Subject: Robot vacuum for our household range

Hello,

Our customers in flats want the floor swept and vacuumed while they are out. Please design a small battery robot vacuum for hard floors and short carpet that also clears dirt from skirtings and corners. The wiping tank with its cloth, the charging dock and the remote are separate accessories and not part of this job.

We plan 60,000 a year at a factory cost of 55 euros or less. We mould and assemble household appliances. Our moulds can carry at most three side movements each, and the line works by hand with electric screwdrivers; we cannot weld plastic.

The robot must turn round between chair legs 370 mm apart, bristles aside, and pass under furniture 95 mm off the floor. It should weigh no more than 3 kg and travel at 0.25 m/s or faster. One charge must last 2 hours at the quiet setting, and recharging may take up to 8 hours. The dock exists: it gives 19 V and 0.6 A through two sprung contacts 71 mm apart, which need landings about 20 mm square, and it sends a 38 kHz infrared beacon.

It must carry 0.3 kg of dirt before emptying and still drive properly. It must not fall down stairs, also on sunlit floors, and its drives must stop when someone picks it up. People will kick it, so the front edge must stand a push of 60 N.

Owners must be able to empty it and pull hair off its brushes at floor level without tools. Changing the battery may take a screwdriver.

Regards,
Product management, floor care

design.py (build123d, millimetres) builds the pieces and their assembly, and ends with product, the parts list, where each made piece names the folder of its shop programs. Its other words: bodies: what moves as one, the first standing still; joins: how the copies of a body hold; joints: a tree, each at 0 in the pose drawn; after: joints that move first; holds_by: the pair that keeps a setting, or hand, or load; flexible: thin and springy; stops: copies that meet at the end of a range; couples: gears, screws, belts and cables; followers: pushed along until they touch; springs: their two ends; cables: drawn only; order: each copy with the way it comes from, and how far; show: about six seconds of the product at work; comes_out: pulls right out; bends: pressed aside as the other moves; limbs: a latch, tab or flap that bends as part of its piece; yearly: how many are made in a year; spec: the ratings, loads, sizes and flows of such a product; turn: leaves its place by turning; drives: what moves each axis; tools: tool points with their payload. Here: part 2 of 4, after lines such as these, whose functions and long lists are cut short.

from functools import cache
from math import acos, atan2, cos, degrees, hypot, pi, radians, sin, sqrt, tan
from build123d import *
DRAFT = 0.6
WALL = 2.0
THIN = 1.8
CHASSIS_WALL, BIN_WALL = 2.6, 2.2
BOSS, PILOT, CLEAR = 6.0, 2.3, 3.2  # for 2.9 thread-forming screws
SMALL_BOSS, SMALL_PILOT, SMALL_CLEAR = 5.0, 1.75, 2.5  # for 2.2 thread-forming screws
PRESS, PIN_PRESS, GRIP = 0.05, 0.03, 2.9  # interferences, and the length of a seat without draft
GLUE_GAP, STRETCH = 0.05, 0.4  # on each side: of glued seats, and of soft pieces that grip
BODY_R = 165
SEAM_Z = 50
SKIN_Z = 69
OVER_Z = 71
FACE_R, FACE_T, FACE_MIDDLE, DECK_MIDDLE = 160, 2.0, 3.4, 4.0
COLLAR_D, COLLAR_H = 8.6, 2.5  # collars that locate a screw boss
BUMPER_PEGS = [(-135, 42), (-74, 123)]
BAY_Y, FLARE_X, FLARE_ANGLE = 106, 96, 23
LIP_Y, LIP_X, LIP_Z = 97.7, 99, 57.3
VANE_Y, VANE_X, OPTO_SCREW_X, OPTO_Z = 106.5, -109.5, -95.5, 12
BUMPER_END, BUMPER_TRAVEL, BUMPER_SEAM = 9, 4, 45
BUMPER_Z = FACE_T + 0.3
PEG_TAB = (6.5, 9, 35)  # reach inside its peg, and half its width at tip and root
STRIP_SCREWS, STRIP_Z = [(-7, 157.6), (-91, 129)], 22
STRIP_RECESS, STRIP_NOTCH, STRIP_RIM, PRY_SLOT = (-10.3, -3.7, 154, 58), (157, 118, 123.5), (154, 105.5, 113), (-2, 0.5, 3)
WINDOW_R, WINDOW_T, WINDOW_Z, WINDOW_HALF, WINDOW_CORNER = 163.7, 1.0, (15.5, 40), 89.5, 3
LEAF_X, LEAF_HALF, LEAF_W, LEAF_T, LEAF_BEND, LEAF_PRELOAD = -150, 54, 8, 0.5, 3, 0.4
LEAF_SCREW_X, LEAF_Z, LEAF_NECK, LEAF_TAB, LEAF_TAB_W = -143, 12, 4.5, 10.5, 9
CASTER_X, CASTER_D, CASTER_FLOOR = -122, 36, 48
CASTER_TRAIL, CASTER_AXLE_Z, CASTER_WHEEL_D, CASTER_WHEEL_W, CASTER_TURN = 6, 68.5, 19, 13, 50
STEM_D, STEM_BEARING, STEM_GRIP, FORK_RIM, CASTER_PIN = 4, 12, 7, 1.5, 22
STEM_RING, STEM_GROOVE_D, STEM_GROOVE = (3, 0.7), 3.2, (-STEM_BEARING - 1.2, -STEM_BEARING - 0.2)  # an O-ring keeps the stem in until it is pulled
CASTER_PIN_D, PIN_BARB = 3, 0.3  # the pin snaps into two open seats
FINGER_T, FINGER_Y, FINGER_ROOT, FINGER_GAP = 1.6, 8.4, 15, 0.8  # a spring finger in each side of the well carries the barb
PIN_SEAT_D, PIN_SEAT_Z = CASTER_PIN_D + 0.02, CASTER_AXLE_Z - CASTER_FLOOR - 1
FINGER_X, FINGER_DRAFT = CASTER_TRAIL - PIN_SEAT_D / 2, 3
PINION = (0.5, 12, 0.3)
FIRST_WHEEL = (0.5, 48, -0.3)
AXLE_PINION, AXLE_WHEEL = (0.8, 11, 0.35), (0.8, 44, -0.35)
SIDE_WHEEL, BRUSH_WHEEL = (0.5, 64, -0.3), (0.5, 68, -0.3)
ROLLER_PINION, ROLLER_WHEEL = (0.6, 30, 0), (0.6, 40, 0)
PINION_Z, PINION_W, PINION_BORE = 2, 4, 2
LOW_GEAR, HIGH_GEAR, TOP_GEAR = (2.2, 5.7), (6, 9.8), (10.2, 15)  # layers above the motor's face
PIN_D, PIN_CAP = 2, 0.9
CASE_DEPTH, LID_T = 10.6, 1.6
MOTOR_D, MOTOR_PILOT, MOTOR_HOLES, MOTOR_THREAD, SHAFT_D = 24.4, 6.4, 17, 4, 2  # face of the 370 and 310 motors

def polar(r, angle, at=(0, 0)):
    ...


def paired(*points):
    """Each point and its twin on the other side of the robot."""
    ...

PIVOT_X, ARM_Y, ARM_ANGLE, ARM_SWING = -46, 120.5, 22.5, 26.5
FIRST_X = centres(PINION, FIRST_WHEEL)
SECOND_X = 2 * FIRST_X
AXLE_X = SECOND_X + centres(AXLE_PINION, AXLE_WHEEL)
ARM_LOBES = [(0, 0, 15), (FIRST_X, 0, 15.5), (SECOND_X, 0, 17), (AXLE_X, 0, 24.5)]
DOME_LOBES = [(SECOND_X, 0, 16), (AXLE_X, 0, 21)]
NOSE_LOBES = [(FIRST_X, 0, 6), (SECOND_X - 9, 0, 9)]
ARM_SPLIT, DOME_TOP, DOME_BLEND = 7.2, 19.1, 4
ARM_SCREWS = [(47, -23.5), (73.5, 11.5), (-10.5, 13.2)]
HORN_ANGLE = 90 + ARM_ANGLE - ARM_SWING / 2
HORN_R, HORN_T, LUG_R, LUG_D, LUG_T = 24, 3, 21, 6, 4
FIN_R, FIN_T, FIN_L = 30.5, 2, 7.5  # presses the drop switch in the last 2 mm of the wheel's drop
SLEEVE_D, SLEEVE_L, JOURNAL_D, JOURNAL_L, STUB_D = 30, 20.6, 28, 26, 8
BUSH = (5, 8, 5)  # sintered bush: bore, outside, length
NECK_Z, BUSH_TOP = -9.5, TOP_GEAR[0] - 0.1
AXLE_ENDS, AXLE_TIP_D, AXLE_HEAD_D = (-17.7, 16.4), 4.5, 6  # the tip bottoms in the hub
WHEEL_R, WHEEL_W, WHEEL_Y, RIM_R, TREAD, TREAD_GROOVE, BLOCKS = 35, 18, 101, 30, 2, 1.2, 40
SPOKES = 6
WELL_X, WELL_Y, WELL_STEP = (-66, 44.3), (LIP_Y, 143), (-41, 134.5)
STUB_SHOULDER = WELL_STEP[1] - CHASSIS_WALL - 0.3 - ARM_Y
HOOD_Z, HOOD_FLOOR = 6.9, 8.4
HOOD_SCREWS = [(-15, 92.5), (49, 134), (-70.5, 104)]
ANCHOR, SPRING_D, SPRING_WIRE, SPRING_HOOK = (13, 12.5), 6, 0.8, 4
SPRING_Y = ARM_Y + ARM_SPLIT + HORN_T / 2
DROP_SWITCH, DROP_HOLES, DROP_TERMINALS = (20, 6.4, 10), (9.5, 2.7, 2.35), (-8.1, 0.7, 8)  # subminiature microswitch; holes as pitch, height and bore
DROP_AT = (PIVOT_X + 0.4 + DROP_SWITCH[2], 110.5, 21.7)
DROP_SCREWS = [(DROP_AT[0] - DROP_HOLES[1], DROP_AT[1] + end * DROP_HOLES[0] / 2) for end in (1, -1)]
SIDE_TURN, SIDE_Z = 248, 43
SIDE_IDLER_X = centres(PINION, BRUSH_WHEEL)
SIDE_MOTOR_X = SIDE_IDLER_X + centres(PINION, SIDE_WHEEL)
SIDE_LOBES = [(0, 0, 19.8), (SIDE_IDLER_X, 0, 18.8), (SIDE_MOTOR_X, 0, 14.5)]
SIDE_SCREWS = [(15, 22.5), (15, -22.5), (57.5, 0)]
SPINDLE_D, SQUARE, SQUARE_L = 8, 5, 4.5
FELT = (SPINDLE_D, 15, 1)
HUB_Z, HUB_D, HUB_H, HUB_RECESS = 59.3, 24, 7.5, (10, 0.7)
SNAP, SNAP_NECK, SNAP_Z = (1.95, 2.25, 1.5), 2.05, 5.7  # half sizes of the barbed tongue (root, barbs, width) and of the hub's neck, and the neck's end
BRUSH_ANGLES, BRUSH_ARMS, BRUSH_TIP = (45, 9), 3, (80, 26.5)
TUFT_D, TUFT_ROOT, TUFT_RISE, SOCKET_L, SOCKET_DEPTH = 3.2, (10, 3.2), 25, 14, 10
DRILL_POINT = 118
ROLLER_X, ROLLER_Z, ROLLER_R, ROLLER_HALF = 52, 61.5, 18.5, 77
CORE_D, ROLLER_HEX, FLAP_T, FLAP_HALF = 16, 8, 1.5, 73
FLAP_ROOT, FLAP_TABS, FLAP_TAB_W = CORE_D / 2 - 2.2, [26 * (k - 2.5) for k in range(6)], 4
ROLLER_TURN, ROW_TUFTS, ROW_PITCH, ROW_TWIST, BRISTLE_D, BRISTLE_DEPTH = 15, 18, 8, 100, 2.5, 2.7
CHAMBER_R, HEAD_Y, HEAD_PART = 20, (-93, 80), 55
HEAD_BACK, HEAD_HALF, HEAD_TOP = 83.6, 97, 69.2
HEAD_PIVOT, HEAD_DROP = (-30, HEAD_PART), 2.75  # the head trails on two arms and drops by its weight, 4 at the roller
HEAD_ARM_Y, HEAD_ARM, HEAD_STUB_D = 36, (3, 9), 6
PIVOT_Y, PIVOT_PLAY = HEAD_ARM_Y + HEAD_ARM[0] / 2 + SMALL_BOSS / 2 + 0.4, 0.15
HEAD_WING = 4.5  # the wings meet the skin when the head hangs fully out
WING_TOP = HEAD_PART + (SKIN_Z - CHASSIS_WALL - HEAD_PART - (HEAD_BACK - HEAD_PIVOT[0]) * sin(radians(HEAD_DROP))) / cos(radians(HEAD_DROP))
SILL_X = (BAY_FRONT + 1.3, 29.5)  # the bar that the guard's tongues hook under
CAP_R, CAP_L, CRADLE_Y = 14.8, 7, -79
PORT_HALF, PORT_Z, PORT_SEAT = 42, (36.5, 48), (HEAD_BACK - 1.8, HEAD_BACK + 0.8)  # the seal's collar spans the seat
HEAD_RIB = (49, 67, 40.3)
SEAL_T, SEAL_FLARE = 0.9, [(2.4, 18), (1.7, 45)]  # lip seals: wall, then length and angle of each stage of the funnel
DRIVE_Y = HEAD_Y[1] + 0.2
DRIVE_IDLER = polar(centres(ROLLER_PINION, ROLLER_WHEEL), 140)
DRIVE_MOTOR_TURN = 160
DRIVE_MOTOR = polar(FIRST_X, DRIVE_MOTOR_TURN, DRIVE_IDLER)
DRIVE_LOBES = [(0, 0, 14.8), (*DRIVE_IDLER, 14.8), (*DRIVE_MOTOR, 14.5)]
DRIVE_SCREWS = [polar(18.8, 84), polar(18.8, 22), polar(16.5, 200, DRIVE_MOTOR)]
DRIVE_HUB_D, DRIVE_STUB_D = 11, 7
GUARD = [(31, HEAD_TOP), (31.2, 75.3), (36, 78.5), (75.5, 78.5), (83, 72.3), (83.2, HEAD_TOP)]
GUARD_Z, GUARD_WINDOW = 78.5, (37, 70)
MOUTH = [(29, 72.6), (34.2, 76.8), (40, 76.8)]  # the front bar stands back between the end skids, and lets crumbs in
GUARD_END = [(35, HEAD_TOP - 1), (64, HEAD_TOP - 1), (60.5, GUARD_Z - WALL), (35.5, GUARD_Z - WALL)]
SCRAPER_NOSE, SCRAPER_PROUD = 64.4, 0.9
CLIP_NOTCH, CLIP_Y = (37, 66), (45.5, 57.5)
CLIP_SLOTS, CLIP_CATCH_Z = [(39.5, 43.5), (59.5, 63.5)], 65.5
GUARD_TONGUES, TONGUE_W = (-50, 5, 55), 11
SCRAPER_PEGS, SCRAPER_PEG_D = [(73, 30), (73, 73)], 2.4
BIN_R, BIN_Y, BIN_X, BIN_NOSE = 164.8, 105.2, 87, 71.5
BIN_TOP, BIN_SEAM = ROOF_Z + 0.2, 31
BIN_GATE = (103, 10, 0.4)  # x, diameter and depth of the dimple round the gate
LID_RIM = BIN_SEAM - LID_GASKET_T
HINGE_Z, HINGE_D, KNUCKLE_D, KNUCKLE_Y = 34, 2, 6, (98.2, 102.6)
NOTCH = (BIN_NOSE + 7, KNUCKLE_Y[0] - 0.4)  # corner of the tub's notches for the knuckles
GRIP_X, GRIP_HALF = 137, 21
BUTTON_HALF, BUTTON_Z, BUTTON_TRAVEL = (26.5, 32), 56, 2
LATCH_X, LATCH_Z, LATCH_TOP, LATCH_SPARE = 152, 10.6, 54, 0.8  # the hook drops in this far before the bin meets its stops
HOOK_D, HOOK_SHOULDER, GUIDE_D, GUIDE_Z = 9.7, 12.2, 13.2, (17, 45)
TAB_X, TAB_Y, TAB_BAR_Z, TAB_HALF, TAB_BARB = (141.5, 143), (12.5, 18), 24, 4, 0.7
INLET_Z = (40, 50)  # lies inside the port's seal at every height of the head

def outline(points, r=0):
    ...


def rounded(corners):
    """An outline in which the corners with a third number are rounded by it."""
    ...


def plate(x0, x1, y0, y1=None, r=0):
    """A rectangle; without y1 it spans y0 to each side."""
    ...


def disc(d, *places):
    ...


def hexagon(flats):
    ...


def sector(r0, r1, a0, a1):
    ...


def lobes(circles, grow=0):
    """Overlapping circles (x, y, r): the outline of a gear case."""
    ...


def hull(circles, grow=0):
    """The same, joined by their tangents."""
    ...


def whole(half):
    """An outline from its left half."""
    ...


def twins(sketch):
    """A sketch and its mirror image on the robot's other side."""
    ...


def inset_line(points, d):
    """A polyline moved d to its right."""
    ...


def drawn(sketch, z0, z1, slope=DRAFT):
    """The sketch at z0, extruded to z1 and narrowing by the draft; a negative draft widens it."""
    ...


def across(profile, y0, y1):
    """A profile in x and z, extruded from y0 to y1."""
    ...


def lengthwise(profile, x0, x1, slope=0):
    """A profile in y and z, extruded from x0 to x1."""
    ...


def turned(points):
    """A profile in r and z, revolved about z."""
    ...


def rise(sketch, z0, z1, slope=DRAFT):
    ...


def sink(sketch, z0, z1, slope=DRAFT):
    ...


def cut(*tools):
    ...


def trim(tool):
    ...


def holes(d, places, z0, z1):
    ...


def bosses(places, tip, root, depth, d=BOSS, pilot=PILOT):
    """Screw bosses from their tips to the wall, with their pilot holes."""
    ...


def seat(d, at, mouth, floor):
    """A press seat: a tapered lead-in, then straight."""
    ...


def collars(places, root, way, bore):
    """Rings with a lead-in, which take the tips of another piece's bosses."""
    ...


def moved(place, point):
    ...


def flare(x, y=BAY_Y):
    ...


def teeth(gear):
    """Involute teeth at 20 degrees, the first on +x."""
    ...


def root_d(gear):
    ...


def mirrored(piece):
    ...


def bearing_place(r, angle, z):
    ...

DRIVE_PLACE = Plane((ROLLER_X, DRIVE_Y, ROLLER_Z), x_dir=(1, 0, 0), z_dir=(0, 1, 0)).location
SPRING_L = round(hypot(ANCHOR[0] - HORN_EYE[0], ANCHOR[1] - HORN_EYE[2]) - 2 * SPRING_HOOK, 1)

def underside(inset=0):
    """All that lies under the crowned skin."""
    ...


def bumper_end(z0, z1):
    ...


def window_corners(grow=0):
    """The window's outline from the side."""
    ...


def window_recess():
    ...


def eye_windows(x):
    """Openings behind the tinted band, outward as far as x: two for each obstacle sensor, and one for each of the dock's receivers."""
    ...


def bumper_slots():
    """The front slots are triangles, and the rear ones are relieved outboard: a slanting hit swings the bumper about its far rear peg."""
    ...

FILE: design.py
def make_bumper():
    top, (reach, tip, root) = BUMPER_Z + WALL, PEG_TAB
    with BuildPart() as part:
        add(turned([(146, BUMPER_Z), (163, BUMPER_Z), (164.5, BUMPER_Z + 1.5), (BODY_R, BUMPER_SEAM), (162.6, BUMPER_SEAM), (162.1, top + 0.8), (161.3, top), (146, top)]))
        trim(bumper_end(0, 60))
        # slotted tabs that ride on the faceplate's pegs
        for x, y in paired(*BUMPER_PEGS):
            tab = bearing_place(hypot(x, y), degrees(atan2(y, x)), 0) * rounded([(10, root), (-reach, tip, 10), (-reach, -tip, 10), (10, -root)])
            rise(tab & disc(2 * FACE_R), BUMPER_Z, top, 0)
        sink(bumper_slots(), BUMPER_Z, top, 0)
        # vanes, pads for the leaf spring, posts for the strip
        within = drawn(disc(2 * 163.2), top, 40, 0)
        add(drawn(twins(plate(-128, VANE_X, VANE_Y - 0.6, VANE_Y + 0.6)), OPTO_Z + 7, top, -DRAFT) & within)
        add(drawn(twins(plate(-158, LEAF_X - LEAF_T + LEAF_PRELOAD, LEAF_HALF - 5, LEAF_HALF - 3)), LEAF_Z + LEAF_NECK + LEAF_W + 1, top, -DRAFT) & within)
        for x, y in paired(*STRIP_SCREWS):
            add(drawn(bearing_place(hypot(x, y), degrees(atan2(y, x)), 0) * plate(1.5, 8, 0.6), STRIP_Z - 1, top, -DRAFT) & within)
        bosses(paired(*STRIP_SCREWS), STRIP_Z, top, STRIP_Z - top, SMALL_BOSS, SMALL_PILOT)
        cut(window_recess())
        cut(*eye_windows(-170))
        sink(twins(plate(*PRY_SLOT[:2], 161.8, 170)), BUMPER_SEAM, BUMPER_SEAM - PRY_SLOT[2], 0)
    return part.part


def make_bumper_window():
    with BuildPart() as part:
        rise(sector(WINDOW_R, WINDOW_R + WINDOW_T, 180 - WINDOW_HALF, 180 + WINDOW_HALF), *WINDOW_Z, 0)
        trim(window_corners())
    return part.part


def strip_section(inset):
    """The strip's skin, from its inner edge round to the seam."""
    return inset_line([(140, 60.6), (153.3, 59.8), (163, 58.3), (164.8, 56.5), (BODY_R, BUMPER_SEAM)], inset)


def strip_wells(grow=0):
    return drawn(disc(5 + 2 * grow, *paired(*STRIP_SCREWS)), STRIP_Z + 1.6 - grow * 1.6 / 1.3, 62, -DRAFT)


def strip_recesses(grow=0):
    """Square recesses round the rear screws' wells."""
    x0, x1, y, floor = STRIP_RECESS
    return drawn(twins(plate(x0 - grow, x1 + grow, y - grow, 163.5)), floor - grow, 62, 0)


def make_bumper_strip():
    outer, inner = strip_section(0), strip_section(WALL)
    skin = turned([*outer, (inner[-1][0], BUMPER_SEAM), *reversed(inner[:-1])])
    wing = whole([(-52, 144.2), (-38, 147), (20, 147)]) + plate(-60, 20, 140)
    with BuildPart() as part:
        add(skin)
        add((strip_wells(1.3) + strip_recesses(1.3)) & turned([(140, 10), *outer[:-1], (164, 50), (164, 10)]))
        for x, y in paired(*STRIP_SCREWS):
            rise(bearing_place(hypot(x, y), degrees(atan2(y, x)), 0) * plate(3.2, 6, 2.6), BUMPER_SEAM + 0.2, 57, -DRAFT)
        sink((disc(2 * 153.3) & plate(-200, -52, 200)) + wing + plate(-159.4, -140, 12), 56, 62, 0)
        r, a0, a1 = STRIP_RIM
        rim_plan = plate(-40, BUMPER_END + 2, 147, 148.7) + plate(-42, -40, 147, 150) + sector(r, r + 1.7, a0, a1)
        rise(twins(rim_plan), 59, 63)
        sink(twins(sector(150, *STRIP_NOTCH)), 56.5, 62, 0)
        cut(strip_wells(), strip_recesses())
        holes(SMALL_CLEAR, paired(*STRIP_SCREWS), STRIP_Z, STRIP_Z + 3)
        trim(bumper_end(STRIP_Z - 1, 66))
    return part.part


def make_leaf_spring():
    """T-shaped leaf: the tab lies on z = 0, the blade stands in front of x = 0."""
    top = LEAF_BEND + LEAF_T
    with BuildPart() as part:
        rise(plate(LEAF_BEND, LEAF_TAB, LEAF_TAB_W / 2) - disc(SMALL_CLEAR, (LEAF_SCREW_X - LEAF_X, 0)), 0, LEAF_T, 0)
        add(across(Pos(LEAF_BEND, top) * sector(LEAF_BEND, top, 180, 270), -LEAF_TAB_W / 2, LEAF_TAB_W / 2))
        add(lengthwise(plate(-LEAF_TAB_W / 2, LEAF_TAB_W / 2, top, LEAF_NECK + 1) + plate(-LEAF_HALF, LEAF_HALF, LEAF_NECK, LEAF_NECK + LEAF_W), -LEAF_T, 0))
    return part.part


# ---------------------------------------------------------------- caster
def fork_dome(inset=0):
    """z from the fork's foot."""
    r, top = CASTER_D / 2 - inset, CASTER_AXLE_Z - CASTER_FLOOR + 2.5 - inset
    with BuildPart() as dome:
        rise(disc(2 * r), FORK_RIM, top, 1)
        fillet(dome.edges().sort_by(Axis.Z)[-1], 9 - inset)
    return dome.part


def fork_well(grow=0):
    r, w = CASTER_WHEEL_D / 2 + 0.8 + grow, CASTER_WHEEL_W / 2 + 0.3 + grow
    axle = CASTER_AXLE_Z - CASTER_FLOOR - 1
    return drawn(plate(CASTER_TRAIL - r, CASTER_TRAIL + r - 0.5, w, r=2 + grow), axle - r, 30, -DRAFT) + drawn(plate(CASTER_TRAIL, 20, w + 0.1), axle - 6 - grow, 30, -DRAFT)


def fork_seats():
    """Open seats for the pin, with a lead-in; only at the fingers does a barb narrow them."""
    x, z, r = CASTER_TRAIL, PIN_SEAT_Z, PIN_SEAT_D / 2
    side = lambda way, throat: [(x + way * throat, z), (x + way * throat, z + 1.2), (x + way * (r + 0.6), z + 4)]
    seat = lambda front: disc(PIN_SEAT_D, (x, z)) + outline([*side(1, r), *reversed(side(-1, front))])
    start, end = FINGER_Y + FINGER_GAP / 2, CASTER_PIN / 2 + 0.2
    return across(seat(CASTER_PIN_D / 2 - PIN_BARB), -start, start) + [across(seat(r), start, end), across(seat(r), -end, -start)]


def finger_slots():
    """Behind each finger and round its outer face."""
    back = FINGER_X - FINGER_T
    pockets = drawn(twins(plate(back - FINGER_GAP, CASTER_TRAIL, 5, FINGER_Y + FINGER_GAP)), FINGER_ROOT, 30, -FINGER_DRAFT)
    return pockets - drawn(plate(back, 20, FINGER_Y), FINGER_ROOT, 30)


def finger_window_plan():
    return twins(plate(FINGER_X, FINGER_X + FINGER_GAP, CASTER_WHEEL_W / 2 + 0.3, FINGER_Y + 0.2))


def finger_windows():
    """Under the barbs, open to the foot."""
    return drawn(finger_window_plan(), PIN_SEAT_Z, FORK_RIM, -FINGER_DRAFT)


def fork_hollow():
    """Cored from the foot, round the wheel's well and the axle's bosses."""
    axle = drawn(plate(CASTER_TRAIL - 3.1, CASTER_TRAIL + 3.1, 20), CASTER_AXLE_Z - CASTER_FLOOR - 4.2, 30, -DRAFT)
    return fork_dome(THIN) - fork_well(THIN) - axle


def make_caster_fork():
    with BuildPart() as part:
        add(fork_dome())
        cut(fork_hollow())
        rise(disc(STEM_D + 4.4), 0, STEM_GRIP + 1, -DRAFT)
        add(drawn(plate(-0.6, 0.6, 20) + plate(-20, 0, 0.6), FORK_RIM + 0.5, 30, -DRAFT) & fork_dome(THIN / 2))  # ribs
        cut(fork_well())
        cut(fork_seats(), finger_slots(), finger_windows())
        holes(STEM_D - PRESS, [(0, 0)], 0, STEM_GRIP)
    return part.part


def make_caster_wheel():
    r, w = CASTER_WHEEL_D / 2, CASTER_WHEEL_W / 2
    with BuildPart() as part:
        with BuildSketch(Plane.XZ):
            with BuildLine():
                Polyline((r - 1.8, -w), (1.6, -w), (1.6, w), (r - 1.8, w))
                ThreePointArc((r - 1.8, w), (r, 0), (r - 1.8, -w))
            make_face()
        revolve(axis=Axis.Z)
        for side in (1, -1):
            sink(disc(2 * r - 6.4) - disc(6.6), side * w, side * 1.2, 2)
    return part.part


def stem_profile():
    r, low, high = STEM_D / 2, -STEM_BEARING - 3, STEM_GRIP + 0.7
    return [(0, low), (r - 0.3, low), (r, low + 0.3), (r, 0), (3.5, 0), (3.5, 1), (r, 1), (r, high - 0.3), (r - 0.3, high), (0, high)]


def make_caster_stem():
    with BuildPart() as part:
        add(turned(stem_profile()))
        sink(disc(STEM_D + 2) - disc(STEM_GROOVE_D), *STEM_GROOVE, 0)
    return part.part


# ---------------------------------------------------------------- gears
def make_pinion():
    with BuildPart() as part:
        extrude(teeth(PINION), PINION_W, dir=(0, 0, 1))
        holes(PINION_BORE, [(0, 0)], 0, PINION_W)
    return part.part


def gear_wheel(gear, z0, z1, hub):
    """A toothed rim on a web, cored from above."""
    extrude(Pos(0, 0, z0) * teeth(gear), z1 - z0, dir=(0, 0, 1))
    if root_d(gear) - hub > 7:
        sink(disc(root_d(gear) - 3.6) - disc(hub), z1, z0 + THIN, 1)


def compound_gear(wheel, layer, pinion, top):
    with BuildPart() as part:
        gear_wheel(wheel, *layer, pinion[0] * (pinion[1] + 3.2))
        extrude(Pos(0, 0, layer[1]) * teeth(pinion), top - layer[1], dir=(0, 0, 1))
        holes(PIN_D + 0.1, [(0, 0)], layer[0], top)
    return part.part


def make_first_gear():
    return compound_gear(FIRST_WHEEL, LOW_GEAR, PINION, TOP_GEAR[0])


def make_second_gear():
    with BuildPart() as part:
        add(compound_gear(FIRST_WHEEL, HIGH_GEAR, AXLE_PINION, TOP_GEAR[1] + 0.3))
        rise(disc(4.2) - disc(PIN_D + 0.1), HIGH_GEAR[0], LOW_GEAR[0], 0)
    return part.part


def make_axle_gear():
    with BuildPart() as part:
        gear_wheel(AXLE_WHEEL, *TOP_GEAR, AXLE_HEAD_D + 5)
        rise(disc(AXLE_HEAD_D + 5), TOP_GEAR[1], AXLE_ENDS[1], 0)
        holes(AXLE_HEAD_D - PRESS, [(0, 0)], TOP_GEAR[0], AXLE_ENDS[1])
    return part.part


def make_side_idler():
    return compound_gear(SIDE_WHEEL, LOW_GEAR, PINION, TOP_GEAR[0])


def make_brush_gear():
    """Output gear of a side drive, with its spindle and the brush's square, which is slit into two barbed spring legs."""
    shoulder = HUB_Z - SIDE_Z
    (root, barb, half), catch = SNAP, SNAP_Z - 0.05
    edge = [(root, SQUARE_L - 0.1), (root, catch), (barb, catch + barb - root), (barb, catch + 0.45), (root - 0.25, HUB_H - HUB_RECESS[1])]
    with BuildPart() as part:
        gear_wheel(BRUSH_WHEEL, *HIGH_GEAR, SPINDLE_D + 2)
        rise(disc(SPINDLE_D + 2), HIGH_GEAR[1], CASE_DEPTH - 0.2, 0)
        rise(disc(SPINDLE_D), HIGH_GEAR[1], shoulder)
        rise(plate(-SQUARE / 2, SQUARE / 2, SQUARE / 2, r=0.6), shoulder, shoulder + SQUARE_L)
        rise(disc(6.6), HIGH_GEAR[0], LOW_GEAR[0])
        rise(disc(5), LOW_GEAR[0], 0, 0)
        sink(disc(2.8), 0, shoulder - 2)
        add(Pos(0, 0, shoulder) * across(outline([*edge, *((-x, z) for x, z in reversed(edge))]), -half, half))
        sink(plate(-1.2, 1.2, 4), shoulder + HUB_H, shoulder + 0.2)
    return part.part


def make_roller_idler():
    with BuildPart() as part:
        add(compound_gear(FIRST_WHEEL, LOW_GEAR, ROLLER_PINION, TOP_GEAR[0]))
        sink(disc(root_d(ROLLER_PINION) - 3.6) - disc(5.4), TOP_GEAR[0], LOW_GEAR[0] + THIN, 1)
    return part.part


def make_roller_gear():
    """Output gear of the roller's drive, with the hexagon that turns the roller."""
    shoulder = ROLLER_HALF + 0.3 - DRIVE_Y
    with BuildPart() as part:
        gear_wheel(ROLLER_WHEEL, *HIGH_GEAR, DRIVE_HUB_D)
        rise(disc(DRIVE_HUB_D - 1), HIGH_GEAR[1], CASE_DEPTH - 0.2, 0)
        rise(disc(DRIVE_STUB_D), HIGH_GEAR[1], CASE_DEPTH + LID_T, 0)
        rise(disc(DRIVE_HUB_D + 1.4), HIGH_GEAR[0], LOW_GEAR[0])
        rise(disc(DRIVE_HUB_D), LOW_GEAR[0], shoulder)
        rise(hexagon(ROLLER_HEX - 0.25), shoulder, shoulder - 5)
        sink(disc(4.8), shoulder - 5, CASE_DEPTH + LID_T)
    return part.part


def motor_screws(at, turn):
    return [polar(MOTOR_HOLES / 2, turn + a, at) for a in (90, 270)]


def motor_seat(at, turn, screw):
    holes(MOTOR_PILOT + 0.1, [at], 0, THIN)
    holes(screw + 0.3, motor_screws(at, turn), 0, THIN)


def ears(circles, screws, r=4):
    """Screw ears, each tied to the nearest lobe."""
    nearest = lambda p: min(circles, key=lambda c: hypot(c[0] - p[0], c[1] - p[1]) - c[2])
    return [hull([(*p, r), (*nearest(p)[:2], r + 1)]) for p in screws]


def case_room(circles, inset):
    return drawn(lobes(circles, -inset), CASE_DEPTH, inset * THIN / LID_T, 1)


def gear_tray(circles, screws):
    rise(lobes(circles), CASE_DEPTH, 0, 1)
    rise(Sketch() + ears(circles, screws), CASE_DEPTH, CASE_DEPTH - THIN, 1)
    cut(case_room(circles, LID_T))


def gear_lid(circles, screws):
    """Its skirt laps inside the tray's rim."""
    rise(lobes(circles) + ears(circles, screws), CASE_DEPTH, CASE_DEPTH + LID_T, 0)
    rise(disc(2 * circles[-1][2] - 3.6, circles[-1][:2]) - disc(2 * circles[-1][2] - 5.8, circles[-1][:2]) - lobes(circles[:-1], -1), CASE_DEPTH, CASE_DEPTH - 1.5, 0)


def idler_seat(at, z0, z1, fit):
    rise(disc(4.4, at), z0, z1, 0)
    holes(PIN_D + fit, [at], min(z0, z1) - 2, max(z0, z1) + 2)


def pin_cap(at, z, way):
    """Closes a pin's seat from outside, so that the pin can't walk out."""
    rise(disc(4.4, at), z, z + way * PIN_CAP)


# ---------------------------------------------------------------- wheel modules
def dome_room(inset):
    with BuildPart() as dome:
        rise(hull(DOME_LOBES, -inset), ARM_SPLIT, DOME_TOP - inset)
        fillet(dome.faces().sort_by(Axis.Z)[-1].edges(), DOME_BLEND - inset)
    return dome.part


@cache
def make_left_arm_case():
    """Inboard half of the swinging gear case: motor sleeve, axle neck, stop lug and the drop switch's fin."""
    bore, outside, length = BUSH
    with BuildPart() as part:
        rise(lobes(ARM_LOBES), 0, ARM_SPLIT, 0.8)
        rise(hull([(*polar(LUG_R, HORN_ANGLE), LUG_D / 2), (*polar(10, HORN_ANGLE), 4)]), 0, LUG_T, 0.5)
        rise(Rot(0, 0, 90 + ARM_ANGLE) * plate(MOTOR_D / 2 + 1, FIN_R, 0, FIN_T), 0, -FIN_L)
        sink(lobes(ARM_LOBES, -THIN), THIN, ARM_SPLIT, -DRAFT)
        rise(disc(SMALL_BOSS + 0.6, *ARM_SCREWS), 0, ARM_SPLIT)
        rise(disc(SLEEVE_D - 0.2), 0, -SLEEVE_L)
        rise(disc(JOURNAL_D + 0.1), -SLEEVE_L, -JOURNAL_L)
        sink(disc(MOTOR_D + 0.3), 0, -JOURNAL_L, -DRAFT)
        rise(disc(outside + 4, (AXLE_X, 0)), 0, NECK_Z)
        rise(disc(outside + 4, (AXLE_X, 0)), THIN, BUSH_TOP)
        for mouth, way in ((NECK_Z, 1), (BUSH_TOP, -1)):
            seat(outside - PRESS, (AXLE_X, 0), mouth, mouth + way * length)
            sink(disc(bore + 1.2, (AXLE_X, 0)), 0, mouth, -1.5)
        for x in (FIRST_X, SECOND_X):
            rise(disc(4.4, (x, 0)), THIN, LOW_GEAR[0] - 0.1, 0)
            holes(PIN_D - PIN_PRESS, [(x, 0)], 0, LOW_GEAR[0])
            pin_cap((x, 0), 0, -1)
        sink(disc(SMALL_PILOT + 0.08, *ARM_SCREWS), ARM_SPLIT, 0)
        motor_seat((0, 0), 0, 3)
    return part.part


def make_right_arm_case():
    return mirrored(make_left_arm_case())


@cache
def make_left_arm_cover():
    """Outboard half: dome over the gears, pivot stub and the spring's horn."""
    top, eye = ARM_SPLIT + THIN, polar(HORN_R, HORN_ANGLE)
    with BuildPart() as part:
        rise(lobes(ARM_LOBES, -0.1) + disc(SMALL_BOSS + 0.6, *ARM_SCREWS), ARM_SPLIT, top, 0)
        rise(hull([(*eye, 2.8), (*polar(10, HORN_ANGLE), 5.5)]), ARM_SPLIT, ARM_SPLIT + HORN_T, 0)
        add(dome_room(0))
        rise(hull(NOSE_LOBES), top, DOME_TOP + 0.1)
        rise(hull([(*ARM_SCREWS[0], 4), (ARM_SCREWS[0][0], -15, 4.5)]), ARM_SPLIT, DOME_TOP - 2)
        rise(disc(STUB_D + 3), top, STUB_SHOULDER)
        rise(disc(STUB_D), STUB_SHOULDER, STUB_SHOULDER + 3.4)
        cut(dome_room(THIN))
        sink(hull(NOSE_LOBES, -1.7), ARM_SPLIT, DOME_TOP - 2.1)
        sink(disc(4.6, ARM_SCREWS[0]), top, DOME_TOP, -DRAFT)
        sink(disc(STUB_D - 3.4), ARM_SPLIT, STUB_SHOULDER + 1.4)
        rise(lobes(ARM_LOBES, -2.05) - lobes(ARM_LOBES, -2.95) - plate(4, 40, 25) - disc(SMALL_BOSS + 2, *ARM_SCREWS), ARM_SPLIT, ARM_SPLIT - 1, 0)
        rise(disc(4.6, (FIRST_X, 0)) + plate(FIRST_X - 5.2, FIRST_X, 1.6), TOP_GEAR[0] + 0.2, DOME_TOP - 1, -DRAFT)
        rise(disc(4.6, (SECOND_X, 0)), TOP_GEAR[1] + 0.45, DOME_TOP - 1, 0)
        holes(PIN_D + 0.05, [(FIRST_X, 0), (SECOND_X, 0)], ARM_SPLIT, 18.1)
        holes(SMALL_CLEAR, ARM_SCREWS, ARM_SPLIT, top + 2)
        holes(2, [eye], ARM_SPLIT, top + 2)
    return part.part


def make_right_arm_cover():
    return mirrored(make_left_arm_cover())


def axle_profile():
    """The head takes the gear and the tip the wheel; both are knurled."""
    (z0, z1), tip, r, head = AXLE_ENDS, AXLE_TIP_D / 2, BUSH[0] / 2, AXLE_HEAD_D / 2
    return [(0, z0), (tip - 0.3, z0), (tip, z0 + 0.5), (tip, NECK_Z - 0.3), (r, NECK_Z + 0.2), (r, TOP_GEAR[0]), (head, TOP_GEAR[0]), (head, z1 - 0.4), (head - 0.4, z1), (0, z1)]


def make_axle():
    with BuildPart() as part:
        add(turned(axle_profile()))
    return part.part


def rim():
    """The hub's rim, with the keys that the tyre is moulded over."""
    keys = [Rot(0, 0, 360 * (k + 0.5) / SPOKES) * plate(RIM_R - 1, RIM_R + 1, 0.8) for k in range(SPOKES)]
    return drawn(disc(2 * RIM_R), THIN, WHEEL_W) + drawn(Sketch() + keys, THIN, WHEEL_W - 3)


def make_wheel_hub():
    """z from the inboard face."""
    top = ARM_Y + NECK_Z - 0.3 - WHEEL_Y
    with BuildPart() as part:
        rise(disc(2 * (WHEEL_R - TREAD) - 0.6), 0, THIN, 0)
        add(rim())
        sink(disc(2 * RIM_R - 4.2), THIN, WHEEL_W, -DRAFT)
        rise(Sketch() + [Rot(0, 0, 360 * k / SPOKES) * plate(0, RIM_R - 1, 0.65) for k in range(SPOKES)], THIN, 7)
        rise(disc(AXLE_TIP_D + 5), THIN, top)
        holes(AXLE_TIP_D - PRESS, [(0, 0)], THIN, top)
    return part.part


def tread_row(shift):
    half = pi * WHEEL_R / BLOCKS
    block = whole([(WHEEL_R - TREAD - 0.3, 0.46 * half), (WHEEL_R - 0.05, 0.46 * half)])
    return Sketch() + [Rot(0, 0, 360 * (k + shift) / BLOCKS) * block for k in range(BLOCKS)]


def make_tyre():
    middle = (THIN + WHEEL_W) / 2
    with BuildPart() as part:
        rise(disc(2 * (WHEEL_R - TREAD)), THIN, WHEEL_W, 0)
        cut(rim())
        for shift, z0, z1 in ((0, THIN, middle - TREAD_GROOVE / 2), (0.5, middle + TREAD_GROOVE / 2, WHEEL_W)):
            rise(tread_row(shift), z0, z1, 0)
    return part.part


def hood_plan(inset):
    (x0, x1), (y0, y1), (step_x, step_y) = WELL_X, WELL_Y, WELL_STEP
    return outline([(x0 + inset, y0 + inset), (x1 - inset, y0 + inset), (x1 - inset, y1 - inset), (step_x + inset, y1 - inset), (step_x + inset, step_y - inset), (x0 + inset, step_y - inset)])


def hood_openings():
    """The way out for the switch's lead, and the window under the spring's anchor."""
    return [
        drawn(plate(-36, -29, WELL_Y[0] - 1, WELL_Y[0] + 4), HOOD_Z - 1, HOOD_FLOOR + 5, 1),
        drawn(plate(ANCHOR[0] + 1, ANCHOR[0] + 5, SPRING_Y - 2.5, SPRING_Y + 2.5), HOOD_Z - 1, ANCHOR[1] + 1.2, 1),
    ]


@cache
def make_left_hood():
    swing = LUG_R * sin(radians(ARM_SWING / 2)) + LUG_D / 2
    stop_top = SEAM_Z - LUG_R + 2.5
    stop_y = (ARM_Y + 0.9, ARM_Y + LUG_T - 0.4)
    with BuildPart() as part:
        rise(hood_plan(0), SEAM_Z, HOOD_Z)
        for at, root in zip(HOOD_SCREWS, [(0, 7), (-7, 0), (7, 0)]):
            rise(hull([(*at, COLLAR_D / 2), (at[0] + root[0], at[1] + root[1], 4.5)]), SEAM_Z, SEAM_Z - WALL, 0)
        sink(hood_plan(THIN), SEAM_Z, HOOD_FLOOR)
        holes(CLEAR, HOOD_SCREWS, SEAM_Z - WALL, SEAM_Z)
        collars(HOOD_SCREWS[1:], SEAM_Z, 1, BOSS + 0.1)
        cut(across(disc(JOURNAL_D + 0.4, (PIVOT_X, SEAM_Z)), WELL_Y[0] - 1, WELL_Y[0] + 3), across(disc(STUB_D + 0.4, (PIVOT_X, SEAM_Z)), WELL_STEP[1] - 3, WELL_STEP[1] + 1))
        # the arm's two stops, on a keel from wall to wall
        rise(plate(WELL_X[0] + 1, PIVOT_X - swing, *stop_y) + plate(PIVOT_X + swing, PIVOT_X + swing + 11, *stop_y), stop_top, HOOD_FLOOR, -DRAFT)
        rise(plate(WELL_X[0] + 1.2, WELL_X[1] - 1, stop_y[0] + 0.3, stop_y[1] - 0.3), HOOD_FLOOR + 9, HOOD_FLOOR, -DRAFT)
        bosses(DROP_SCREWS, DROP_AT[2] - DROP_SWITCH[1] / 2, HOOD_FLOOR, 7.5, SMALL_BOSS, SMALL_PILOT)
        # the spring's anchor
        rise(plate(ANCHOR[0] - 3, ANCHOR[0] + 4, SPRING_Y - 1.6, SPRING_Y + 1.6), ANCHOR[1] + 3.2, HOOD_FLOOR, -DRAFT)
        cut(*hood_openings())
    return part.part


def make_right_hood():
    return mirrored(make_left_hood())


def coil(d, wire, length):
    with BuildPart() as part:
        rise(disc(d) - disc(d - 2 * wire), 0, length, 0)
    return part.part


def make_wheel_spring():
    """Pulls 7 to 14 N; one hook goes through the horn and one round the anchor, and neither is drawn"""
    return coil(SPRING_D, SPRING_WIRE, SPRING_L)


# ---------------------------------------------------------------- side brushes
def make_side_case():
    with BuildPart() as part:
        gear_tray(SIDE_LOBES, SIDE_SCREWS)
        holes(CLEAR, SIDE_SCREWS, 0, CASE_DEPTH)
        idler_seat((SIDE_IDLER_X, 0), THIN, LOW_GEAR[0] - 0.1, -PIN_PRESS)
        pin_cap((SIDE_IDLER_X, 0), 0, -1)
        rise(disc(7.4), THIN, LOW_GEAR[0] - 0.1, 0)
        holes(5.2, [(0, 0)], 0, LOW_GEAR[0])
        motor_seat((SIDE_MOTOR_X, 0), 0, 2)
    return part.part

def make_side_lid():
    with BuildPart() as part:
        gear_lid(SIDE_LOBES, SIDE_SCREWS)
        holes(CLEAR, SIDE_SCREWS, CASE_DEPTH, CASE_DEPTH + LID_T)
        idler_seat((SIDE_IDLER_X, 0), CASE_DEPTH, CASE_DEPTH - 0.2, 0.05)
        rise(disc(SPINDLE_D + 3.6), CASE_DEPTH + LID_T, HUB_Z - 1 - SIDE_Z)
        sink(disc(SPINDLE_D + 0.15), CASE_DEPTH, HUB_Z, -1)
    return part.part


def make_felt_washer():
    with BuildPart() as part:
        rise(disc(FELT[1]) - disc(FELT[0]), 0, FELT[2], 0)
    return part.part


def socket_place(k):
    """z along the k-th tuft, from the root of its socket."""
    return Rot(0, 0, 360 * k / BRUSH_ARMS) * Pos(TUFT_ROOT[0], 0, TUFT_ROOT[1]) * Rot(0, 90 - TUFT_RISE, 0)


def brush_hub_blank():
    r = HUB_D / 2
    with BuildPart() as part:
        add(turned([(0, 0), (r, 0), (r - 0.1, 4.3), (r - 2.5, HUB_H - 1.1), (r - 6.5, HUB_H), (0, HUB_H)]))
        add([socket_place(k) * drawn(disc(TUFT_D + 2.4), 0, SOCKET_L, 0) for k in range(BRUSH_ARMS)])
        sink(disc(HUB_D - 7.6) - disc(SQUARE + 5), 0, HUB_H - 2.6, 2)
        sink(Sketch() + [sector(r - 4.5, r - 1.7, 360 * k / BRUSH_ARMS + 20, 360 * (k + 1) / BRUSH_ARMS - 20) for k in range(BRUSH_ARMS)], 0, 3, 2)
        sink(plate(-SQUARE / 2 - 0.1, SQUARE / 2 + 0.1, SQUARE / 2 + 0.1, r=0.5), 0, SQUARE_L + 0.1, 0)
        sink(plate(-SNAP_NECK, SNAP_NECK, SNAP_NECK), SQUARE_L, HUB_H, 0)  # the neck that the spindle's barbs catch behind
        holes(6, [(0, 0)], SNAP_Z, HUB_H)
        holes(HUB_RECESS[0], [(0, 0)], HUB_H - HUB_RECESS[1], HUB_H)
    return part.part


def make_brush_hub():
    r, floor = TUFT_D / 2, SOCKET_L - SOCKET_DEPTH
    socket = turned([(0, floor - r / tan(radians(DRILL_POINT / 2))), (r, floor), (r, SOCKET_L + 1), (0, SOCKET_L + 1)])
    with BuildPart() as part:
        add(brush_hub_blank())
        cut(*(socket_place(k) * socket for k in range(BRUSH_ARMS)))
    return part.part


def make_side_tuft():
    """A bundle of bristles, in the hub's frame."""
    root, mouth = [polar(l, TUFT_RISE, TUFT_ROOT) for l in (SOCKET_L - SOCKET_DEPTH, SOCKET_L + 6)]
    with BuildPart() as part:
        with BuildLine(Plane.XZ) as path:
            straight = Line(root, mouth)
            TangentArc(mouth, BRUSH_TIP, tangent=straight % 1)
        with BuildSketch(Plane((root[0], 0, root[1]), z_dir=(cos(radians(TUFT_RISE)), 0, sin(radians(TUFT_RISE))))):
            Circle(TUFT_D / 2 - GLUE_GAP)
        sweep(path=path.line)
    return part.part


# ---------------------------------------------------------------- brush head
def trough(r):
    lean = 20 * tan(radians(1))
    mouth = outline([(ROLLER_X - r + 0.02, ROLLER_Z), (ROLLER_X + r - 0.02, ROLLER_Z), (ROLLER_X + r + lean, ROLLER_Z + 20), (ROLLER_X - r - lean, ROLLER_Z + 20)])
    return across(disc(2 * r, (ROLLER_X, ROLLER_Z)) + mouth, -100, 100)


def chamber(grow=0):
    """The roller's trough and the narrower cradle of its cap, open to the floor."""
    ends = lambda y: drawn(plate(20, 90, y - grow, HEAD_Y[1] - WALL + grow), 82, 35)
    return (trough(CHAMBER_R + grow) & ends(CRADLE_Y - 0.4)) + (trough(CAP_R + 0.2 + grow) & ends(HEAD_Y[0] + WALL))


def throat():
    """With the seat of the seal at its mouth."""
    z0, z1 = PORT_Z
    way = lengthwise(plate(-PORT_HALF, PORT_HALF, z0, z1, 2), HEAD_BACK + 2, ROLLER_X, DRAFT)
    grow = SEAL_T + GLUE_GAP
    mouth = lengthwise(plate(-PORT_HALF - grow, PORT_HALF + grow, z0 - grow, z1 + grow, 2 + grow), HEAD_BACK + 2, PORT_SEAT[0])
    return way + mouth - across(outline([(ROLLER_X - 1, z0 - 1), (ROLLER_X + 15, z0 - 1), (ROLLER_X - 1, ROLLER_Z - CHAMBER_R + 0.9)]), -50, 50)


def trench(grow=0):
    """The deep part of the channel behind the trough, over the throat."""
    return drawn(plate(ROLLER_X + CHAMBER_R + 2.4 - grow, HEAD_BACK - 2.3 + grow, PORT_HALF + grow), HEAD_PART + 1, PORT_Z[1] + WALL - grow)


def clip_catches():
    """Grooves inside the back wall; the guard's barbs catch under their ends."""
    return drawn(twins(plate(HEAD_BACK - 3.4, HEAD_BACK - 1.35, CLIP_Y[0] - 0.6, CLIP_Y[1] + 0.6)), CLIP_CATCH_Z, 30, -0.5)


def tongue_notches():
    return drawn(Sketch() + [plate(SILL_X[1], SILL_X[1] + 5, y - TONGUE_W / 2 - 0.5, y + TONGUE_W / 2 + 0.5) for y in GUARD_TONGUES], 63.5, OVER_Z, 0)


def arm_lanes():
    return twins(plate(HEAD_PIVOT[0] - 10, SILL_X[1] + 1, HEAD_ARM_Y - 3, HEAD_ARM_Y + 3))


def make_brush_housing():
    x0, x1, r = ROLLER_X - CHAMBER_R - 2.2, ROLLER_X + CHAMBER_R + 2.3, CHAMBER_R + WALL
    low, floor, skin = HEAD_PART - 1, PORT_Z[0] - WALL - 0.2, SKIN_Z - CHASSIS_WALL
    step, cradle = CRADLE_Y - 2.4, CAP_R + 2.4
    plan = plate(x0, x1, step, HEAD_Y[1]) + plate(ROLLER_X - cradle, ROLLER_X + cradle, *HEAD_Y)
    back = plate(HEAD_BACK - 2.2, HEAD_BACK, HEAD_HALF)
    flange = plan + plate(ROLLER_X, HEAD_BACK, *HEAD_Y) + back + plate(HEAD_BACK - 1, HEAD_BACK + 2, 84)
    arms = twins(plate(HEAD_PIVOT[0] - HEAD_ARM[1] / 2, x0 + 4, HEAD_ARM_Y - HEAD_ARM[0] / 2, HEAD_ARM_Y + HEAD_ARM[0] / 2))
    seats = [moved(DRIVE_PLACE, p)[::2] for p in DRIVE_SCREWS[:2]]
    with BuildPart() as part:
        rise(flange, low, low + WALL, 0)
        rise(plan, low + WALL, HEAD_TOP)
        add(drawn(plan, low + WALL, GUARD_Z - 3.8) & drawn(plate(x0 + 6, 90, 100), 60, 80, 0))
        for radius, y0 in ((r, step), (cradle - 0.2, HEAD_Y[0])):
            add(across(disc(2 * radius, (ROLLER_X, ROLLER_Z)), -100, 100) & drawn(plate(20, 90, y0, HEAD_Y[1]), low, 30))
        rise(back, low + WALL, HEAD_TOP)
        rise(back, low, floor)
        add([lengthwise(plate(side * HEAD_RIB[0], side * HEAD_RIB[1], HEAD_RIB[2] - 0.6, HEAD_RIB[2] + 0.6), HEAD_BACK - 0.8, HEAD_BACK + 0.6) for side in (1, -1)])
        # trailing arms with their stubs, wings, and the sill for the guard
        for way in (1, -1):
            rise(arms, HEAD_PART, HEAD_PART + way * HEAD_ARM[1] / 2)
            add(across(disc(HEAD_STUB_D, HEAD_PIVOT), way * HEAD_ARM_Y, way * (PIVOT_Y + SMALL_BOSS / 2)))
        rise(twins(plate(HEAD_BACK - 2.1, HEAD_BACK - 0.1, HEAD_HALF - 1, HEAD_HALF + HEAD_WING)), low, WING_TOP)
        rise(plate(x0 - 0.2, x0 + 1, step + 0.3, HEAD_Y[1] - 0.3) - arm_lanes(), skin, low + WALL)
        rise(plate(SILL_X[0], x0 + 0.5, HEAD_HALF - 1) - arm_lanes(), skin, HEAD_TOP, 0)
        # throat
        add(drawn(plate(ROLLER_X - 4, HEAD_BACK - 1, PORT_HALF + 2.2), low, floor) - across(outline([(40, 30), (ROLLER_X + 22, 30), (40, ROLLER_Z - r + 4.5)]), -50, 50))
        cut(chamber())
        cut(throat(), trench(), clip_catches(), tongue_notches())
        sink(twins(Sketch() + [plate(HEAD_BACK - 3, HEAD_BACK + 1, *y) for y in CLIP_SLOTS]), HEAD_TOP, HEAD_TOP - 2.9, 0)
        # seat and bosses for the drive
        add([DRIVE_PLACE * drawn(disc(BOSS - 0.4, p), CASE_DEPTH - THIN, -1.2, -DRAFT) for p in DRIVE_SCREWS[:2]])
        cut(across(disc(PILOT, *seats), HEAD_Y[1], HEAD_Y[1] + 10), across(disc(DRIVE_HUB_D + 4, (ROLLER_X, ROLLER_Z)), HEAD_Y[1] - 3, HEAD_Y[1] + 1))
    return part.part


def make_drive_case():
    with BuildPart() as part:
        gear_tray(DRIVE_LOBES, DRIVE_SCREWS)
        holes(CLEAR, DRIVE_SCREWS[:2], 0, CASE_DEPTH)
        rise(disc(SMALL_BOSS + 0.6, DRIVE_SCREWS[2]), CASE_DEPTH - THIN, 3)
        holes(SMALL_PILOT, DRIVE_SCREWS[2:], 3, CASE_DEPTH)
        idler_seat(DRIVE_IDLER, THIN, LOW_GEAR[0] - 0.1, -PIN_PRESS)
        rise(disc(DRIVE_HUB_D + 3.7), LOW_GEAR[0] - 0.1, -2.4, 0)
        holes(DRIVE_HUB_D + 0.2, [(0, 0)], -3, LOW_GEAR[0])
        motor_seat(DRIVE_MOTOR, DRIVE_MOTOR_TURN, 3)
    return part.part


def make_drive_lid():
    with BuildPart() as part:
        gear_lid(DRIVE_LOBES, DRIVE_SCREWS)
        holes(CLEAR, DRIVE_SCREWS[:2], CASE_DEPTH, CASE_DEPTH + LID_T)
        holes(SMALL_CLEAR, DRIVE_SCREWS[2:], CASE_DEPTH, CASE_DEPTH + LID_T)
        idler_seat(DRIVE_IDLER, CASE_DEPTH, CASE_DEPTH - 0.2, 0.05)
        pin_cap(DRIVE_IDLER, CASE_DEPTH + LID_T, 1)
        holes(DRIVE_STUB_D + 0.2, [(0, 0)], CASE_DEPTH, CASE_DEPTH + LID_T)
    return part.part


def bristle_places():
    """Two V-shaped rows between the flaps; z along each tuft, from the roller's axis."""
    ys = [ROW_PITCH * (k - (ROW_TUFTS - 1) / 2) for k in range(ROW_TUFTS)]
    return [Pos(0, y, 0) * Rot(0, row + ROW_TWIST * (abs(y) / ys[-1] - 0.5), 0) for row in (90, 270) for y in ys]


def roller_bores():
    """From the driven end, and from the end that carries the bush."""
    along = Rot(-90, 0, 0)
    driven = drawn(hexagon(ROLLER_HEX), ROLLER_HALF, ROLLER_HALF - 5.5) + drawn(disc(7.7), ROLLER_HALF - 5.5, 0)
    idle = drawn(disc(BUSH[1] - PRESS), -ROLLER_HALF, BUSH[2] - ROLLER_HALF, 0) + drawn(disc(7.6), BUSH[2] - ROLLER_HALF, 0)
    return along * driven, along * idle


def roller_core_blank():
    r, half = CORE_D / 2, ROLLER_HALF
    with BuildPart() as part:
        add(Rot(-90, 0, 0) * turned([(0, -half), (12, -half), (12, 1.2 - half), (r, 2.2 - half), (r, half - 2.2), (12, half - 1.2), (12, half), (0, half)]))
        for bore in roller_bores():
            cut(bore)
        for side in (1, -1):
            sink(plate(-FLAP_T / 2 - 0.15, FLAP_T / 2 + 0.15, FLAP_HALF + 0.2), side * FLAP_ROOT, side * (r + 0.5), -1)
            sink(Sketch() + [plate(-FLAP_T / 2 - 0.05, FLAP_T / 2 + 0.05, y - FLAP_TAB_W / 2 - 0.05, y + FLAP_TAB_W / 2 + 0.05) for y in FLAP_TABS], side * 2, side * r, -1)
    return part.part


def make_roller_core():
    with BuildPart() as part:
        add(roller_core_blank())
        cut(*(at * drawn(disc(BRISTLE_D), CORE_D / 2 - BRISTLE_DEPTH, CORE_D, 0) for at in bristle_places()))
    return part.part


def make_roller_tuft():
    root, r = CORE_D / 2 - BRISTLE_DEPTH, (BRISTLE_D + PRESS) / 2
    with BuildPart() as part:
        add(turned([(0, root), (r, root), (r, CORE_D / 2 + 0.3), (2.6, ROLLER_R - 0.2), (0, ROLLER_R)]))
    return part.part


def flap_outline():
    """x along the roller, y from its axis; the arrowheads catch inside the core's tapered bore."""
    w, points = FLAP_TAB_W / 2, [(FLAP_HALF, FLAP_ROOT), (FLAP_HALF, ROLLER_R - 0.3), (-FLAP_HALF, ROLLER_R - 0.3), (-FLAP_HALF, FLAP_ROOT)]
    for x in FLAP_TABS:
        catch = 3.6 - (FLAP_HALF - abs(x)) * tan(radians(DRAFT))
        flank = [(w, FLAP_ROOT), (w, catch), (w + 0.8, catch), (w - 0.5, 0.6)]
        points += [*((x - u, v) for u, v in flank), *((x + u, v) for u, v in reversed(flank))]
    return points


def make_roller_flap():
    with BuildPart() as part:
        rise(outline(flap_outline()), 0, FLAP_T, 0)
    return part.part


def make_roller_cap():
    """A round cup, which lies in its cradle any way round and carries the roller's pin; z toward the roller."""
    with BuildPart() as part:
        rise(disc(2 * CAP_R), 0, -CAP_L)
        sink(disc(2 * CAP_R - 3.4) - disc(BUSH[0] + 4.4), -CAP_L, -2.2)
        holes(BUSH[0] - PRESS, [(0, 0)], 0, -CAP_L)
    return part.part


def guard_body(inset):
    line, dip = inset_line(GUARD, inset), inset_line(MOUTH, inset)
    mouth = across(outline([*dip, (dip[-1][0], 82), (dip[0][0], 82)]), -100, 100) & drawn(plate(20, 90, ROLLER_HALF + 0.3 + inset), 70, 83, 0)
    return (across(outline([(line[0][0], HEAD_TOP), *line[1:-1], (line[-1][0], HEAD_TOP)]), -100, 100) & drawn(plate(20, 90, HEAD_HALF - 0.9 * inset), HEAD_TOP, 80)) - mouth


def guard_ends():
    """Finger notches in the end walls."""
    return [across(outline(GUARD_END), side * (HEAD_HALF - 3), side * (HEAD_HALF + 1)) for side in (1, -1)]


CLIP = [(74.5, 77), (74.8, 58), (75.8, 56.8), (78.3, 56.8), (79.4, 58), (80.2, 62.4), (82.2, 64.6), (82.2, 65.3), (80.8, 65.3), (81.2, 73), (82.2, 74), (81.4, 75.8), (79.9, 75.8), (79.3, 65), (78.1, 58.6), (77.7, 58.1), (76.4, 58.1), (76, 58.6), (75.8, 77)]


def clip_notches():
    return drawn(twins(plate(CLIP[-1][0], 90, *CLIP_NOTCH)), HEAD_TOP, GUARD_Z, -DRAFT)


def clip_widths():
    return drawn(twins(plate(70, 95, *CLIP_Y)), GUARD_Z + 2, 50)


def make_guard():
    under, front, (toe, bar), catch = GUARD_Z - WALL, GUARD[0][0], SILL_X, SKIN_Z - CHASSIS_WALL - 0.2
    cap_end = -ROLLER_HALF - 0.6 - CAP_L
    tongue = outline([(toe + 0.1, 65), (bar + 1.2, 64.8), (front + 1.9, 68), (front + 2, 70), (front + 0.1, 70), (front, HEAD_TOP), (bar + 0.25, HEAD_TOP), (bar + 0.2, catch), (toe + 0.1, catch)])
    with BuildPart() as part:
        add(guard_body(0))
        cut(guard_body(WALL))
        sink(plate(*GUARD_WINDOW, ROLLER_HALF + 0.3, r=1), under - 2, GUARD_Z + 1, 0)
        cut(clip_notches(), *guard_ends())
        add(across(outline(CLIP), -100, 100) & clip_widths())
        add([across(tongue, y - TONGUE_W / 2, y + TONGUE_W / 2) for y in GUARD_TONGUES])
        # a wedge that pushes the roller home and keeps its cap in, and ribs that close the ends
        add(lengthwise(outline([(cap_end - 2.2, under), (cap_end, under), (cap_end - 0.1, 72), (cap_end - 1.3, 68), (cap_end - 2.1, 68)]), -100, 100) & drawn(plate(ROLLER_X - 10, ROLLER_X + 10, 100), under, 60))
        rise(plate(MOUTH[-1][0] - 1, 72, HEAD_Y[1] - 1.8, HEAD_Y[1] - 0.2) + plate(36, 68, HEAD_Y[0] + 0.2, HEAD_Y[0] + 1.8), under, GUARD_Z - 3.6, 0)
        holes(SCRAPER_PEG_D + 0.1, paired(*SCRAPER_PEGS), under, GUARD_Z)
        holes(SCRAPER_PEG_D + 1.4, paired(*SCRAPER_PEGS), GUARD_Z - WALL / 2, GUARD_Z)
    return part.part


def scraper_hollow():
    x, back = SCRAPER_NOSE, GUARD_Z - WALL - THIN
    return across(outline([(x + 2.1, back), (x + 2.2, back + 1.4), (x + 4, back + 2.5), (x + 4.1, back)]), -100, 100) & drawn(plate(60, 80, ROLLER_HALF - 2.2), back, GUARD_Z, 0)


def make_scraper():
    """Its lip is raked at 30 degrees, and rides up an edge in the floor."""
    under, x, r, neck = GUARD_Z - WALL, GUARD_WINDOW[1] - 0.05, SCRAPER_PEG_D / 2, GUARD_Z - WALL / 2
    back, nose = under - THIN, SCRAPER_NOSE
    lip = [(nose + 0.9, back), (74.4, back), (74.4, under), (x, under), (x - 0.05, GUARD_Z + 0.1), (x - 0.7, GUARD_Z + SCRAPER_PROUD), (nose, under), (nose, back + 0.9)]
    peg = turned([(0, under), (r, under), (r, neck), (r + 0.5, neck), (r - 0.2, GUARD_Z - 0.1), (0, GUARD_Z - 0.1)])
    with BuildPart() as part:
        add(across(outline(lip), -ROLLER_HALF + 0.8, ROLLER_HALF - 0.8))
        cut(scraper_hollow())
        add([Pos(*at) * peg for at in paired(*SCRAPER_PEGS)])
    return part.part


# ---------------------------------------------------------------- bin
def bin_plan(front, inset=0):
    y = BIN_Y - inset
    return whole([(front + inset, y), (FLARE_X + inset / 5, y), flare(135, y - inset / 11), (180, 122)]) & disc(2 * (BIN_R - inset))


def button_plan(grow=0):
    return outline([(x, side * (y + grow)) for side in (1, -1) for x, y in [(GRIP_X - grow, BUTTON_HALF[0]), (180, BUTTON_HALF[1])][::side]], 5 + grow)


def button_well(grow=0):
    return drawn(button_plan(grow), OVER_Z, BUTTON_Z - 5 - grow) + drawn(plate(GRIP_X - grow, 170, GRIP_HALF + grow), OVER_Z, BIN_SEAM + BIN_WALL - grow)


def tub_body(inset=0):
    """The tub follows the robot's underside, and steps in where the bay's lips carry it."""
    step = twins(outline([(70, LIP_Y - 0.7 - inset), (LIP_X + 1 + inset / 2, LIP_Y - 0.7 - inset), (LIP_X + 12.5 + inset * 1.2, 116), (70, 116)]))
    return (drawn(bin_plan(BIN_X, inset), BIN_SEAM, OVER_Z) & underside(inset)) - drawn(step, LIP_Z - 0.3 - inset, OVER_Z + 1, -DRAFT)


def inlet_window(x0, x1):
    return lengthwise(plate(-PORT_HALF, PORT_HALF, *INLET_Z, 2), x0, x1)


def hinge_hole(d, y0, y1):
    return across(disc(d, (BIN_NOSE, HINGE_Z)), y0, y1)


def make_bin_tub():
    top, r = BIN_SEAM + BIN_WALL, KNUCKLE_D / 2
    cheek = disc(KNUCKLE_D, (BIN_NOSE, HINGE_Z)) + outline([(BIN_NOSE, BIN_SEAM), (BIN_X + 1, BIN_SEAM), (BIN_X + 1, LIP_Z - 0.5), (BIN_X - 4, LIP_Z - 4), (BIN_NOSE - r + 0.4, HINGE_Z + 1.4)])
    with BuildPart() as part:
        add(tub_body())
        cut(tub_body(BIN_WALL) - button_well(BIN_WALL))
        rise(plate(BIN_NOSE, BIN_X + 1, BIN_Y - 1) - twins(plate(60, *NOTCH, 110)), BIN_SEAM, top, 0)
        add(across(cheek, -110, 110) & drawn(twins(plate(60, 95, KNUCKLE_Y[1] + 0.3, BIN_Y - 0.1)), BIN_SEAM, 60))
        cut(inlet_window(BIN_X - 1, BIN_X + 3), *(hinge_hole(HINGE_D + 0.2, side * KNUCKLE_Y[1], side * 110) for side in (1, -1)))
        sink(Pos(BIN_GATE[0], 0) * (disc(BIN_GATE[1]) - disc(4)), SKIN_Z - BIN_GATE[2], OVER_Z, 0)
        # the button's well, with the long guide for the hook and the window for the lid's catch
        cut(button_well() & drawn(disc(2 * (BIN_R - BIN_WALL - 0.5)), BIN_SEAM, OVER_Z + 1, -DRAFT))
        sink(button_plan(-0.05) & plate(155, 175, 40), OVER_Z, BUTTON_Z - BUTTON_TRAVEL - 0.1)
        for end in GUIDE_Z:
            rise(disc(GUIDE_D, (LATCH_X, 0)), BIN_SEAM, end)
        sink(disc(HOOK_D + 0.2, (LATCH_X, 0)), *GUIDE_Z)
        sink(plate(TAB_X[0] - 2.2, TAB_X[1] + 0.1, TAB_HALF + 1), BIN_SEAM, top, 0)
    return part.part


def lid_body(inset=0):
    return drawn(bin_plan(BIN_NOSE, inset) - plate(GRIP_X - inset, 175, GRIP_HALF + inset), LID_RIM, BIN_TOP + inset)


def lid_edge(inset):
    """The lid's rim, which passes inside the knuckles."""
    return bin_plan(BIN_NOSE, inset) - plate(GRIP_X - inset, 175, GRIP_HALF + inset) - twins(plate(60, NOTCH[0] + inset, NOTCH[1] - inset, 110))


def lid_catch():
    """A bridge on two spring legs, with one barb in the middle: a finger on either side of the hook frees it."""
    (x0, x1), floor, catch = TAB_X, BIN_TOP + BIN_WALL, BIN_SEAM + BIN_WALL + 0.1
    blade = outline([(x0 - 0.2, floor), (x1, floor), (x1 - 0.15, BIN_SEAM - 1), (x0 - 0.05, BIN_SEAM - 1)])
    barb = outline([(x0 - 0.05, BIN_SEAM - 1), (x1 - 0.15, BIN_SEAM - 1), (x1 - 0.18, catch), (x1 + TAB_BARB, catch), (x1 + TAB_BARB, catch + 0.3), (x0 + 0.7, catch + 4.3), (x0 + 0.05, catch + 4.3)])
    bridge = across(blade, -20, 20) & drawn(plate(130, 150, TAB_Y[1]), floor, BIN_SEAM)
    return bridge - drawn(plate(130, 150, TAB_Y[0]), floor, TAB_BAR_Z) + (across(barb, -20, 20) & drawn(plate(130, 150, TAB_HALF), BIN_SEAM - 1, 40))
